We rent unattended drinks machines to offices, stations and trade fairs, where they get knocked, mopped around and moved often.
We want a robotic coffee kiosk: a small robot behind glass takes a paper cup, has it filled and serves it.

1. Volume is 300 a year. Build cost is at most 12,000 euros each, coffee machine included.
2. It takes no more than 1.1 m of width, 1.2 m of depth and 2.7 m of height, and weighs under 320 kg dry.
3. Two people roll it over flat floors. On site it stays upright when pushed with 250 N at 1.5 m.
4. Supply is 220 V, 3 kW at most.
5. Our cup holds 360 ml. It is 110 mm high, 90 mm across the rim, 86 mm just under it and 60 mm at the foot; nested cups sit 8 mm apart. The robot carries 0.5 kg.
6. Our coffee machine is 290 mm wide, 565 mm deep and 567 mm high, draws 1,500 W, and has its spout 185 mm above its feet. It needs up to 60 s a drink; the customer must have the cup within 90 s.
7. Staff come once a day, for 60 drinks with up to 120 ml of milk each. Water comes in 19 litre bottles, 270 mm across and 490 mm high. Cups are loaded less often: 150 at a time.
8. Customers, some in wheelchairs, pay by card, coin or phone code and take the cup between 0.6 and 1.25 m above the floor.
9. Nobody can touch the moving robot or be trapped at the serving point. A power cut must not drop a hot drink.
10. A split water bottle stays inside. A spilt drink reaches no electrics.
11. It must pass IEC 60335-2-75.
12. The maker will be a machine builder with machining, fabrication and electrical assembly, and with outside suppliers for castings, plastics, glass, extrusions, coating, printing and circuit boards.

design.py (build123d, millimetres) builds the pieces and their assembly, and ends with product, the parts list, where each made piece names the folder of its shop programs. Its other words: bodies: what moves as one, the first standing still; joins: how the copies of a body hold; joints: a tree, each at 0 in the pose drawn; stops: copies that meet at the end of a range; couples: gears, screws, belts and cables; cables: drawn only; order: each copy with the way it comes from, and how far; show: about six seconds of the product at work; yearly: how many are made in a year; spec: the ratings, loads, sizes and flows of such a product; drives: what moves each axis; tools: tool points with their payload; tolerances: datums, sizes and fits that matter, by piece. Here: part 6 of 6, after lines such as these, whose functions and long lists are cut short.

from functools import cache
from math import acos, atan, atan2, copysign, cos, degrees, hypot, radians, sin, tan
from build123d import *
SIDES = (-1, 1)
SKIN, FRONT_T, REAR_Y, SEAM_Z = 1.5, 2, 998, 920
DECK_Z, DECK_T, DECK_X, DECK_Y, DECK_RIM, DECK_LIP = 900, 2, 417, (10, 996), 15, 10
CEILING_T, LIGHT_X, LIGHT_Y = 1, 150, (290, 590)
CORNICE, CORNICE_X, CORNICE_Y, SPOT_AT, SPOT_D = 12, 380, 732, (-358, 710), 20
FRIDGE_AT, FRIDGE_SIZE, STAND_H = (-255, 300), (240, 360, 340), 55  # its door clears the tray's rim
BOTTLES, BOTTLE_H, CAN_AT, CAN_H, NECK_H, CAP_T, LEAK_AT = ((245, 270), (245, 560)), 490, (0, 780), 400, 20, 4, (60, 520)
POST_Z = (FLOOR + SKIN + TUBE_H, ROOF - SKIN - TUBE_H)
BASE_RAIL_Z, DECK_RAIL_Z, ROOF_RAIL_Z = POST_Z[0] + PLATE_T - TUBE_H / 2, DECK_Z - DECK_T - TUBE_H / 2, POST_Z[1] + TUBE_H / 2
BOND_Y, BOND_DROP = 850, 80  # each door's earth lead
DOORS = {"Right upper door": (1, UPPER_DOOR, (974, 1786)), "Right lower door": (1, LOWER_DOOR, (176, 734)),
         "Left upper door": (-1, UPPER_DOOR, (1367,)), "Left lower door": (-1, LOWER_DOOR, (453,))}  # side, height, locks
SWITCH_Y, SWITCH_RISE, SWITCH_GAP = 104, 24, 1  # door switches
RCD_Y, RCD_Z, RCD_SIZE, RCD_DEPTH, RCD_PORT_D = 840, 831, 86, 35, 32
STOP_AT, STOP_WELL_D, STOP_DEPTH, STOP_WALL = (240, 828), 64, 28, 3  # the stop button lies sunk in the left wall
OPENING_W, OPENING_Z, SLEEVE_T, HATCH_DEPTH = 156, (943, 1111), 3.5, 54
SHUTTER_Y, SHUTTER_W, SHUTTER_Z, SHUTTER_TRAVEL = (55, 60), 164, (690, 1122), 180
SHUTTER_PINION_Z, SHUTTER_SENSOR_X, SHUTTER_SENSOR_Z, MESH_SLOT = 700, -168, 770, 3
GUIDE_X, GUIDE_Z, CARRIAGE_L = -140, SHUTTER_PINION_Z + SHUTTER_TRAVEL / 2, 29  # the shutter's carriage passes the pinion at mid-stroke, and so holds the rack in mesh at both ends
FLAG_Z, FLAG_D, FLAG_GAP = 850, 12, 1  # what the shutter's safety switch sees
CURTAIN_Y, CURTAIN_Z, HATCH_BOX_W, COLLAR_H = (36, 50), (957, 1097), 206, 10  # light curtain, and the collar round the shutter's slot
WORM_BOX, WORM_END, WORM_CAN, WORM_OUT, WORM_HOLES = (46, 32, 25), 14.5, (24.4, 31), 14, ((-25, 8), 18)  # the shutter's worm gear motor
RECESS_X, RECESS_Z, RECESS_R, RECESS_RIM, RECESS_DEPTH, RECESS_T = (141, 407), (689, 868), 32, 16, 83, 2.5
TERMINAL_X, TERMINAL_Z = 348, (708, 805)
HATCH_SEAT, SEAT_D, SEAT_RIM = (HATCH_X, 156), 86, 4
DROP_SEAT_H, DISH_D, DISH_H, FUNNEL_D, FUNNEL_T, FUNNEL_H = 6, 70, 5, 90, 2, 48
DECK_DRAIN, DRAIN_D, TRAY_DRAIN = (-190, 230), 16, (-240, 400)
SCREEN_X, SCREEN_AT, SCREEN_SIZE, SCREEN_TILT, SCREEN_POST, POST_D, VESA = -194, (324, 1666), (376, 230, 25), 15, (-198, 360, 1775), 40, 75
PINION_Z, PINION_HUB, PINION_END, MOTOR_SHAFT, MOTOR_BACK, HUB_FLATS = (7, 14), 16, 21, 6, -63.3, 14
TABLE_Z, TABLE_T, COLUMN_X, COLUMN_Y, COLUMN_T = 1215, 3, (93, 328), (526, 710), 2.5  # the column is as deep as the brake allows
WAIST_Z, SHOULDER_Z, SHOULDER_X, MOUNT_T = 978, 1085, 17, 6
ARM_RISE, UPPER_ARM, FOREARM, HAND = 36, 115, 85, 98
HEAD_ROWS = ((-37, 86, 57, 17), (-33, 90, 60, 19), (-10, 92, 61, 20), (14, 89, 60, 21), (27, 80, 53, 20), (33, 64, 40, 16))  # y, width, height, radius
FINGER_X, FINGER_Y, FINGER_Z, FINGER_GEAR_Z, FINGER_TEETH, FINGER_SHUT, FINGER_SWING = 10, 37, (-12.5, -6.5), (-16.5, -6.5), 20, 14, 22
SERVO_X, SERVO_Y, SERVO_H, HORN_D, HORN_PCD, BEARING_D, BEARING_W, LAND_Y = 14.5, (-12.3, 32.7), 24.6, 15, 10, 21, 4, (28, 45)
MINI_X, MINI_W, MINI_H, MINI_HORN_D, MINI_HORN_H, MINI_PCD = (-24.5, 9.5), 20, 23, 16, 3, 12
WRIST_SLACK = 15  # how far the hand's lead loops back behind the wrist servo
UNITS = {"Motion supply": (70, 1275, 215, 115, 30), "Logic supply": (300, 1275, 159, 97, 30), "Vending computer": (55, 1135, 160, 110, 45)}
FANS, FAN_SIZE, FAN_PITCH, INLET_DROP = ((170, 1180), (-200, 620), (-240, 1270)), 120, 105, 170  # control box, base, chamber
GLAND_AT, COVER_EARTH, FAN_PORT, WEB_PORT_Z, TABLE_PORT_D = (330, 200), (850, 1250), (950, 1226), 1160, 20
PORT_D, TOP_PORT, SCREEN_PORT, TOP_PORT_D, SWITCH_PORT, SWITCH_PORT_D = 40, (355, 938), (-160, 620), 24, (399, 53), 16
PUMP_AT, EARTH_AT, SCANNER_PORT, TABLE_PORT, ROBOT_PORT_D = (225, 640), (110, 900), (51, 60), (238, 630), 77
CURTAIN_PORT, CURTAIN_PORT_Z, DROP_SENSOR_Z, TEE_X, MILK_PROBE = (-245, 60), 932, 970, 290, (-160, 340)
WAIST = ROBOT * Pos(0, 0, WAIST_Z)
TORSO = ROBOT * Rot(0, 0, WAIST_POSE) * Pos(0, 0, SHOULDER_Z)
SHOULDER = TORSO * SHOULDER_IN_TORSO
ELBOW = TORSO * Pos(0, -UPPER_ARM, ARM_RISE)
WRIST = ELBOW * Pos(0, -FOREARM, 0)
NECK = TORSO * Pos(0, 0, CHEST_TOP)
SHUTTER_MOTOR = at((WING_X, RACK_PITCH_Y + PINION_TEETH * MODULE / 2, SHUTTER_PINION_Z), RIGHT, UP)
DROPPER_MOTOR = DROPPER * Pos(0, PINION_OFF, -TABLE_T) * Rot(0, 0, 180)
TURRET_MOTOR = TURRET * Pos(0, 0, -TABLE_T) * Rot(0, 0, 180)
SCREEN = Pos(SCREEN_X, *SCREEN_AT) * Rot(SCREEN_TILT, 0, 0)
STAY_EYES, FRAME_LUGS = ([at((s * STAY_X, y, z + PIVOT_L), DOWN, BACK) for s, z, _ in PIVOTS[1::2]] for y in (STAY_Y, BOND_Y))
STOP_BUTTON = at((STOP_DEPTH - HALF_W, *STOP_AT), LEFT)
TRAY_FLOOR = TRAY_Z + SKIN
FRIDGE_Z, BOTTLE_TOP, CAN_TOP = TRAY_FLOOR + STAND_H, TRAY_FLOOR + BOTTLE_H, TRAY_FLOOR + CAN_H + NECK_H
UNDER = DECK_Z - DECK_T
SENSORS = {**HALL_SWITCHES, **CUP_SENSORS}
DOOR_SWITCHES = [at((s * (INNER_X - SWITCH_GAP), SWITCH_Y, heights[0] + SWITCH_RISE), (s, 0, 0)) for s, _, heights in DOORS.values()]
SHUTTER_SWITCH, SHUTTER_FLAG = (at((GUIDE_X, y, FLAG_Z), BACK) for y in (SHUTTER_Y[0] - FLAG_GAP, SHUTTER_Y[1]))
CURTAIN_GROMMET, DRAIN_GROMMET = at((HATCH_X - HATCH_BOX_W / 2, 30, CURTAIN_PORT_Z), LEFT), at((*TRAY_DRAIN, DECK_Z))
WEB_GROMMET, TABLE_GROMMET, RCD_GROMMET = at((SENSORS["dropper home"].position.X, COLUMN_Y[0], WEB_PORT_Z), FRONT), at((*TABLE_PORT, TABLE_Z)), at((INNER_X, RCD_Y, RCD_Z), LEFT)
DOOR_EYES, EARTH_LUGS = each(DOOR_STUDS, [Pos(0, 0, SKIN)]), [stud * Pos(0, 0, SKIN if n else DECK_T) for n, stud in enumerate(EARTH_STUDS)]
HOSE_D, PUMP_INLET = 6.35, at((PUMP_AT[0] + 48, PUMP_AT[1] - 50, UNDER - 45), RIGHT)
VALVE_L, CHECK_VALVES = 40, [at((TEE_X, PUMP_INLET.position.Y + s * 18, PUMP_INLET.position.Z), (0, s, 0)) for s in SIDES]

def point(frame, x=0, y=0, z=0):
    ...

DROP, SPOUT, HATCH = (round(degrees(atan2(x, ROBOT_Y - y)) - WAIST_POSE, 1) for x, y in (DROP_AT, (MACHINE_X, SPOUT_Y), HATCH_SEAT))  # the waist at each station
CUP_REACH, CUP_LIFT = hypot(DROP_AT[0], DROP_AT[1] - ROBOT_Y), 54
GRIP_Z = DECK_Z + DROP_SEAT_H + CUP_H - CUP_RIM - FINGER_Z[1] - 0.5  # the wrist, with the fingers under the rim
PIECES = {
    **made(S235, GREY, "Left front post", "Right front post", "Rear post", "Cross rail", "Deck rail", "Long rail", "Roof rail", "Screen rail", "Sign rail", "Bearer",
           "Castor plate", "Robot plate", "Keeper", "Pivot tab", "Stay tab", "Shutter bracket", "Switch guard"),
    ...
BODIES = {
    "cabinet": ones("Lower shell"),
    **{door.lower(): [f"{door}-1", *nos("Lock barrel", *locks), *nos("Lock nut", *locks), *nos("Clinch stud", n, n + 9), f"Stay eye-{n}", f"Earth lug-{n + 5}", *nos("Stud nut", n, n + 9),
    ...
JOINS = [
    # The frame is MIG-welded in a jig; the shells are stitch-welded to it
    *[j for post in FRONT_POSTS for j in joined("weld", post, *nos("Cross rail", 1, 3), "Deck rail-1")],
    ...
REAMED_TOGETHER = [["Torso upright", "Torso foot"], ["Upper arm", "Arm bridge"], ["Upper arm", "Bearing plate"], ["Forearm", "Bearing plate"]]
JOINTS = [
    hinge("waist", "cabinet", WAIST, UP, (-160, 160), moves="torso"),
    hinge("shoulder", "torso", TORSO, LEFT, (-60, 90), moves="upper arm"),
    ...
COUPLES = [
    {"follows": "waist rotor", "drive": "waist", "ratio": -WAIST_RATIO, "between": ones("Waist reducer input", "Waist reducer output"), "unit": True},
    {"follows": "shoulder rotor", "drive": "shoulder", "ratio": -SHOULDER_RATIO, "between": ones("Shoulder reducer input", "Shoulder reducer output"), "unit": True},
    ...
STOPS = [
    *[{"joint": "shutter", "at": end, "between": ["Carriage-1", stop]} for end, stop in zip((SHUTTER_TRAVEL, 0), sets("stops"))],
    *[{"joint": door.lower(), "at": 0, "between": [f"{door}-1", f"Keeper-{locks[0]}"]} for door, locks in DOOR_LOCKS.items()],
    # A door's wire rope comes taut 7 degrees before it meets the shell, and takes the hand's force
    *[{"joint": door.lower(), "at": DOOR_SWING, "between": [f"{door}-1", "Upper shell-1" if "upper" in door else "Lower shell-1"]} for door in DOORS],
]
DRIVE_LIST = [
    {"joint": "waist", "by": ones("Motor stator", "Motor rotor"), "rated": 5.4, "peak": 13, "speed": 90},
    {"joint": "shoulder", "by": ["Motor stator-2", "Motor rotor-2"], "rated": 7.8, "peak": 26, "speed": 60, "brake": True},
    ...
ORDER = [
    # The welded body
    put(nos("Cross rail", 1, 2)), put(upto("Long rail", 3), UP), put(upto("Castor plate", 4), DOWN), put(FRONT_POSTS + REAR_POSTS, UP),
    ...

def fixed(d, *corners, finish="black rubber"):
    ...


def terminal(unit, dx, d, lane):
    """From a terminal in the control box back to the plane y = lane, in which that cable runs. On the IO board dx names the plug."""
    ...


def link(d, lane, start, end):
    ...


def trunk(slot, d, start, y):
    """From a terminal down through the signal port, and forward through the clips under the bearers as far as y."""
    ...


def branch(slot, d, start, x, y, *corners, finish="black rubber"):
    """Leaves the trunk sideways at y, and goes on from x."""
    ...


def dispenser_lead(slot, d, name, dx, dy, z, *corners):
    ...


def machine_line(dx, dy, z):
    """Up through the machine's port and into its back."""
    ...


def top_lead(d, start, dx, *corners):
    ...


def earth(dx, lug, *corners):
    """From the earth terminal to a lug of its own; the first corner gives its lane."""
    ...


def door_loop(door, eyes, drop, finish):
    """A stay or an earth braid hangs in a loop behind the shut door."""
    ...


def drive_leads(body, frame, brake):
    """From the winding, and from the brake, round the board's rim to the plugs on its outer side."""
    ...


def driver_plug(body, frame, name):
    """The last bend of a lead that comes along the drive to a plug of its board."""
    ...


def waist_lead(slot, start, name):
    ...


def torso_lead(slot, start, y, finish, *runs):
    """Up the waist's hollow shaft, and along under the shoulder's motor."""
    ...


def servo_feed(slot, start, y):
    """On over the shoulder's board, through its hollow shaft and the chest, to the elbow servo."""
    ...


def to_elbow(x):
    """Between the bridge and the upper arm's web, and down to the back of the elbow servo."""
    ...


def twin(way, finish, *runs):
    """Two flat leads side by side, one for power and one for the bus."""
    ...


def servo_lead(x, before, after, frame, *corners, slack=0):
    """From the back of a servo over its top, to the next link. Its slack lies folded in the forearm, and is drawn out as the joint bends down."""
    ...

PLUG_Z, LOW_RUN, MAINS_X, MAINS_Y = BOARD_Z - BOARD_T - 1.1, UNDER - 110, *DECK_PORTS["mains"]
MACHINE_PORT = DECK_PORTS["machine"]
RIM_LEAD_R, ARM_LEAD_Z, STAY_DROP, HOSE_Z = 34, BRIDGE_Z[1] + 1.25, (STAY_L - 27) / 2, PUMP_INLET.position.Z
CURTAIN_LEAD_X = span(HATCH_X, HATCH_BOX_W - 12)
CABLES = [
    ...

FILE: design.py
    fixed(8, *terminal("Machine contactor", -4, 8, MAINS_Y - 2), (MAINS_X - 9, MAINS_Y - 2, 1010), (MAINS_X - 9, MAINS_Y - 2, LOW_RUN), (MACHINE_PORT[0] + 8, MACHINE_PORT[1] + 4, LOW_RUN), *machine_line(8, 4, 960)),
    fixed(6, *terminal("Breakers", 8, 6, MAINS_Y - 6), (MAINS_X + 8, MAINS_Y - 6, LOW_RUN - 20), (MAINS_X + 8, 440, LOW_RUN - 20), (-160, 440, LOW_RUN - 20), (-160, 440, FRIDGE_Z + FRIDGE_SIZE[2])),
    link(6, 900, ("Breakers", 16), ("Motion supply", -50)), link(6, 890, ("Breakers", 24), ("Logic supply", -30)),
    link(5, 912, ("Motion supply", 50), ("Motion buffer", 8)), link(5, 895, ("Motion buffer", -8), ("Contactor", -15)), link(5, 870, ("Contactor", -5), ("Terminal blocks", 19)),
    link(4, 880, ("Terminal blocks", 13), ("Servo supply", -9)), link(5, 920, ("Logic supply", 0), ("Logic buffer", 8)), link(5, 905, ("Logic buffer", -8), ("Terminal blocks", 26)),
    link(3, 900, ("Terminal blocks", 8), ("Safety relay", -4)), link(3, 890, ("Safety relay", -8), ("Contactor", 15)), link(3, 885, ("Safety relay", -12), ("Machine contactor", 0)),
    link(5, 862, ("Terminal blocks", 2), ("IO board", "supply")), link(4, 856, ("Safety relay", -16), ("IO board", "supply")), link(3, 846, ("Safety relay", -20), ("IO board", "stop")),
    link(4, 850, ("Terminal blocks", -5), ("Vending computer", -10)), link(3, 840, ("Vending computer", 44), ("IO board", "computer")), link(3, 875, ("Logic buffer", 0), ("Safety relay", 20)),
    earth(-28, EARTH_LUGS[0], (EARTH_AT[0] + 39, 880, DECK_Z + 50)),
    earth(-23, EARTH_LUGS[1], (MAINS_X + 10, MAINS_Y + 5, RCD_Z - 25), (MAINS_X + 10, 773, RCD_Z - 25)),
    earth(-18, EARTH_LUGS[2], (MAINS_X - 2, MAINS_Y - 10, 700), (GLAND_AT[0] - 60, REAR_Y - 2.7, 700)),
    earth(-14, EARTH_LUGS[3], point(EARTH_LUGS[3], 150, 0, 2.7)),
    earth(-10, EARTH_LUGS[4], point(EARTH_LUGS[4], 70, 0, 50), point(EARTH_LUGS[4], 70, 0, 2.7)),
    *[door_loop(door, eyes, BOND_DROP, "tin") for door, *eyes in zip(DOORS, FRAME_LUGS, EARTH_LUGS[5:])],
    fixed(4, *terminal("Logic supply", -15, 4, 980), (UNITS["Logic supply"][0] - 15, 980, FANS[0][1]), (FANS[0][0] + FAN_SIZE / 2, 980, FANS[0][1])),
    fixed(4, *terminal("Logic supply", -8, 4, FAN_PORT[0]), (-110, *FAN_PORT), (-140, 980, FAN_PORT[1]), (FANS[2][0] + FAN_SIZE / 2, 980, FAN_PORT[1])),
    top_lead(4, ("Vending computer", 36), -3, (SCREEN_PORT[0], TOP_PORT[1] - 60, POST_Z[1] + 16), (*SCREEN_PORT, POST_Z[1] + 16), (*SCREEN_PORT, POST_Z[1] - 18),
             (SCREEN_POST[0], 420, POST_Z[1] - 18), (SCREEN_POST[0], 400, 1700), point(SCREEN, 70, 50, 0), point(SCREEN, 70, SCREEN_SIZE[2], 0)),
    top_lead(4, ("Logic supply", 20), 4, (100, 700, POST_Z[1] + 16), (100, 650, POST_Z[1] + 5), (100, LIGHT_Y[1] + 8, POST_Z[1] + 5)),
    top_lead(4, ("Logic supply", 27), -7, (0, SPOT_AT[1], ROOF_RAIL_Z), (SPOT_AT[0] + 90, SPOT_AT[1], ROOF_RAIL_Z), (SPOT_AT[0] + SPOT_D / 2, SPOT_AT[1], POST_Z[1] + 7)),
    branch(0, 4, ("Logic supply", -45), FANS[1][0], 880, (FANS[1][0], 980, 760), (FANS[1][0], 980, FANS[1][1] + FAN_SIZE / 2)),
    branch(1, 4, ("Vending computer", 28), SCANNER_PORT[0], 130, (*SCANNER_PORT, 850), (*SCANNER_PORT, DECK_Z)),
    *[fixed(d, *trunk(slot, d, start, y), (x, y, sum(TERMINAL_Z) / 2), (x, RECESS_DEPTH, sum(TERMINAL_Z) / 2))
      for slot, d, start, x, y in ((2, 4, ("Vending computer", 20), TERMINAL_X - 2, 130), (18, 3, ("Terminal blocks", 5), TERMINAL_X + 2, 124))],
    branch(3, 4, ("Vending computer", 12), MACHINE_PORT[0], 885, (MACHINE_PORT[0], MACHINE_PORT[1] + 11, 850), *machine_line(0, 11, 1040)),
    branch(4, 4, ("IO board", "pump"), PUMP_AT[0], 790, (PUMP_AT[0], 750, UNDER - 30), (PUMP_AT[0], PUMP_AT[1] + 85, UNDER - 30)),
    branch(5, 4, ("IO board", "shutter"), -290, 150, (-290, *point(SHUTTER_MOTOR, -100)[1:]), *[point(SHUTTER_MOTOR, x, 0, -WORM_BOX[2] / 2) for x in (-100, WORM_END - WORM_BOX[0] - WORM_CAN[1] - 8)]),
    *[branch(slot, 3, ("IO board", name), x, 120, (x, 120, z), (x, 8, z), (SHUTTER_SENSOR_X, 8, z), point(SENSORS[name], z=-34))
      for slot, name, x in ((6, "shutter shut", -215), (7, "shutter open", -222)) for z in [SENSORS[name].position.Z]],
    branch(8, 3, ("IO board", "cup at hatch"), *HATCH_SEAT, point(SENSORS["cup at hatch"], z=-34)),
    dispenser_lead(9, 4, "dropper", 6, 0, 1120, point(DROPPER_MOTOR, 0, -7, -92), point(DROPPER_MOTOR, 0, -7, MOTOR_BACK)),
    dispenser_lead(10, 4, "turret", -6, 0, 1160, (TABLE_PORT[0] + 3, TABLE_PORT[1], 1160), (TABLE_PORT[0] + 3, TABLE_PORT[1], 1224), point(TURRET_MOTOR, 0, -7, -76), point(TURRET_MOTOR, 0, -7, MOTOR_BACK)),
    dispenser_lead(11, 3, "turret home", 0, 6, 1170, (TABLE_PORT[0] - 4, TABLE_PORT[1], 1170), (TABLE_PORT[0] - 4, TABLE_PORT[1], 1235), point(SENSORS["turret home"], z=-68), point(SENSORS["turret home"], z=-34)),
    dispenser_lead(12, 3, "dropper home", 0, -6, WEB_PORT_Z, point(WEB_GROMMET, z=-30), point(SENSORS["dropper home"], z=WEB_PORT_Z - TABLE_Z), point(SENSORS["dropper home"], z=-34)),
    dispenser_lead(13, 3, "cup dropped", 0, 0, DROP_SENSOR_Z, point(SENSORS["cup dropped"], z=-70), point(SENSORS["cup dropped"], z=-34)),
    *[branch(slot, 3, ("Safety relay", dx), x, 180, (x, SWITCH_PORT[1], 850), (x, SWITCH_PORT[1], z - 25), (x - copysign(14, x), SWITCH_Y, z - 25), point(place, z=-47), point(place, z=-34))
      for slot, dx, place in ((14, 3, DOOR_SWITCHES[0]), (15, 5, DOOR_SWITCHES[2])) for x, z in [(copysign(SWITCH_PORT[0], place.position.X), place.position.Z)]],
    *[branch(slot, 3, ("Safety relay", dx), point(place, z=-45)[0], SWITCH_Y, point(place, z=-45), point(place, z=-34)) for slot, dx, place in ((16, 7, DOOR_SWITCHES[1]), (17, 9, DOOR_SWITCHES[3]))],
    branch(19, 3, ("Safety relay", 12), -300, STOP_AT[0], point(STOP_BUTTON, z=-85), point(STOP_BUTTON, z=-50)),
    branch(20, 3, ("Safety relay", 16), -229, 126, (-229, 60, FLAG_Z), (-229, 8, FLAG_Z), (GUIDE_X, 8, FLAG_Z), point(SHUTTER_SWITCH, z=-34)),
    branch(21, 3, ("IO board", "hand in hatch"), CURTAIN_PORT[0], 135, (*CURTAIN_PORT, 850), (*CURTAIN_PORT, CURTAIN_PORT_Z), point(CURTAIN_GROMMET, z=20), point(CURTAIN_GROMMET, z=-6), (CURTAIN_LEAD_X[0], 40, CURTAIN_Z[0])),
    fixed(3, *[(x, sum(CURTAIN_Y) / 2, CURTAIN_Z[1] + rise) for x, rises in zip(CURTAIN_LEAD_X, ((0, 28), (28, 0))) for rise in rises]),
    *[branch(slot, 3, ("IO board", "water low"), x - 10, y - 25, (x - 10, y, 700), (x - 10, y, BOTTLE_TOP + CAP_T + 6)) for slot, (x, y) in enumerate(BOTTLES, 22)],
    branch(24, 3, ("IO board", "waste full"), CAN_AT[0] - 10, CAN_AT[1], (CAN_AT[0] - 10, CAN_AT[1], CAN_TOP + CAP_T + 6)),
    branch(25, 3, ("IO board", "leak"), *LEAK_AT, (*LEAK_AT, TRAY_FLOOR + 14)),
    branch(32, 3, ("Vending computer", 4), *MILK_PROBE, (*MILK_PROBE, FRIDGE_Z + FRIDGE_SIZE[2])),
    # The robot: each board has its own leads; the servos' go through both hollow shafts
    waist_lead(26, ("Terminal blocks", 16), "power"), waist_lead(27, ("IO board", "robot"), "signal"),
    torso_lead(28, ("Terminal blocks", 22), -2.4, "black rubber", driver_plug("torso", SHOULDER, "power")), torso_lead(29, ("IO board", "robot"), 2.4, "black rubber", driver_plug("torso", SHOULDER, "signal")),
    *drive_leads("cabinet", WAIST, False), *drive_leads("torso", SHOULDER, True),
    servo_feed(30, ("Servo supply", 9), -0.8), servo_feed(31, ("IO board", "robot"), 0.8),
    *twin((0.7, 0.7, 0), "#d8d8dc rubber", ("upper arm", TORSO, (-MINI_W / 2, -6, 68), (-16, -6, 68), (-16, -6, ARM_LEAD_Z), (-4, -28, ARM_LEAD_Z), *to_elbow(-4))),
    *twin((0.7, 0, 0.7), "#d8d8dc rubber", ("upper arm", NECK, (MINI_W / 2, -14, 17), (18, -14, 17)), ("head", NECK, (22, -14, 42), (22, HEAD_ROWS[0][0] + 6, 42))),
    *servo_lead(8, "upper arm", "forearm", ELBOW, (8, -39, 13.9), (8, -39, 2.5), (8, -28, 2.5), (8, -28, -9), (8, -46, -9), (8, -46, 4), (8, SERVO_Y[1] - FOREARM, 4)),
    *servo_lead(-8, "forearm", "hand", WRIST, (-4, -12, 16.5), (0, -18, 16.5), (0, -FINGER_Y + MINI_W / 2, 16.5), slack=WRIST_SLACK),
    # Hoses: water, milk, and the drains of drip tray and deck, which fall all the way to the can
    *[fixed(HOSE_D, (x + 9, y, TRAY_FLOOR + 2), (x + 9, y, 700), (TEE_X, port + side * 50, 770), (TEE_X, port + side * 50, HOSE_Z), (TEE_X, port, HOSE_Z), finish="blue plastic")
      for side, (x, y) in zip(SIDES, BOTTLES) for port in [PUMP_INLET.position.Y + side * (18 + VALVE_L)]],
    fixed(HOSE_D, (PUMP_AT[0] - 48, PUMP_AT[1] - 50, HOSE_Z), (120, PUMP_AT[1] - 50, HOSE_Z), (120, PUMP_AT[1] - 50, 745), (MACHINE_PORT[0] + 6, MACHINE_PORT[1] - 7, 745), *machine_line(6, -7, 935), finish="blue plastic"),

    fixed(6, (-330, 440, FRIDGE_Z + FRIDGE_SIZE[2]), (-330, 440, 800), (MACHINE_PORT[0] - 9, MACHINE_PORT[1] + 6, 800), *machine_line(-9, 6, 1000), finish="white plastic"),
    *[fixed(10, (x, y, UNDER - tail), (x, y, 820), (-60, y, 790), *[(CAN_AT[0] + 9, CAN_AT[1] + dy, z) for z in (bend, CAN_TOP - 10)], finish="grey plastic")
      for (x, y), tail, dy, bend in ((TRAY_DRAIN, 20, -7, 630), (DECK_DRAIN, 26, 7, 700))],
    *[door_loop(door, eyes, STAY_DROP, "stainless steel") for door, *eyes in zip(DOORS, STAY_EYES, DOOR_EYES)],
]


def arm(reach, lift):
    """Shoulder, elbow and wrist for a level hand at the cup."""
    first, rise = hypot(UPPER_ARM, ARM_RISE), atan2(ARM_RISE, UPPER_ARM)
    out, up = reach - HAND, GRIP_Z + lift - SHOULDER_Z
    bend = acos((out ** 2 + up ** 2 - first ** 2 - FOREARM ** 2) / (2 * first * FOREARM))
    shoulder, elbow = atan2(up, out) + atan2(FOREARM * sin(bend), first + FOREARM * cos(bend)) - rise, bend - rise
    return {name: round(degrees(a), 2) for name, a in (("shoulder", shoulder), ("elbow", elbow), ("wrist", elbow - shoulder))}


def lifts(start, end, steps):
    return [start + (end - start) * (k + 1) / steps for k in range(steps)]


BESIDE, HATCH_LIFT = CUP_REACH - 9, OPENING_Z[0] - DECK_Z - DROP_SEAT_H
SHOW = [{"move": move, "seconds": seconds, "steady": seconds < 0.2} for move, seconds in (
    (arm(BESIDE, CUP_LIFT), 0.9),
    ({"waist": DROP, "grip": FINGER_SWING}, 1.2),
    *[(arm(BESIDE, lift), 0.12) for lift in lifts(CUP_LIFT, 0, 4)],
    (arm(CUP_REACH, 0), 0.2),
    ({"grip": FINGER_SHUT}, 0.2),
    *[({**arm(CUP_REACH, lift), "cup.slide": lift}, 0.12) for lift in lifts(0, CUP_LIFT, 4)],
    ({"waist": SPOUT, "cup.turn": SPOUT - DROP}, 2.3),
    ({"neck": 45}, 0.6),
    ({"waist": HATCH, "cup.turn": HATCH - DROP, "neck": 25}, 0.8),
    *[({**arm(CUP_REACH, lift), "cup.slide": lift}, 0.12) for lift in lifts(CUP_LIFT, HATCH_LIFT, 2)],
    ({"grip": FINGER_SWING, **arm(BESIDE, HATCH_LIFT)}, 0.3),
    *[(arm(BESIDE, lift), 0.12) for lift in lifts(HATCH_LIFT, 80, 3)],
    ({"waist": 40, "neck": -45}, 0.9),
    ({"shutter": SHUTTER_TRAVEL}, 2.2),
)]

product = {
    "name": "Robot coffee kiosk",
    "yearly": 300,
    "pieces": PIECES,
    "bodies": BODIES,
    "joins": JOINS,
    "tolerances": {"together": REAMED_TOGETHER},
    "joints": JOINTS,
    "couples": COUPLES,
    "stops": STOPS,
    "drives": DRIVE_LIST,
    "tools": [{"on": "Palm-1", "at": point(WRIST, 0, -HAND, sum(FINGER_Z) / 2), "payload_kg": 0.5}],
    "cables": CABLES,
    "order": ORDER,
    "show": SHOW,
    "spec": {"grams": 282000, "volts": 220, "watts": 3000,
             "flows": [{"of": "water", "bar": 0, "in": [*DECK_DRAIN, DECK_Z - 1], "out": [*DECK_DRAIN, UNDER - 25], "bore": 8}]},
}
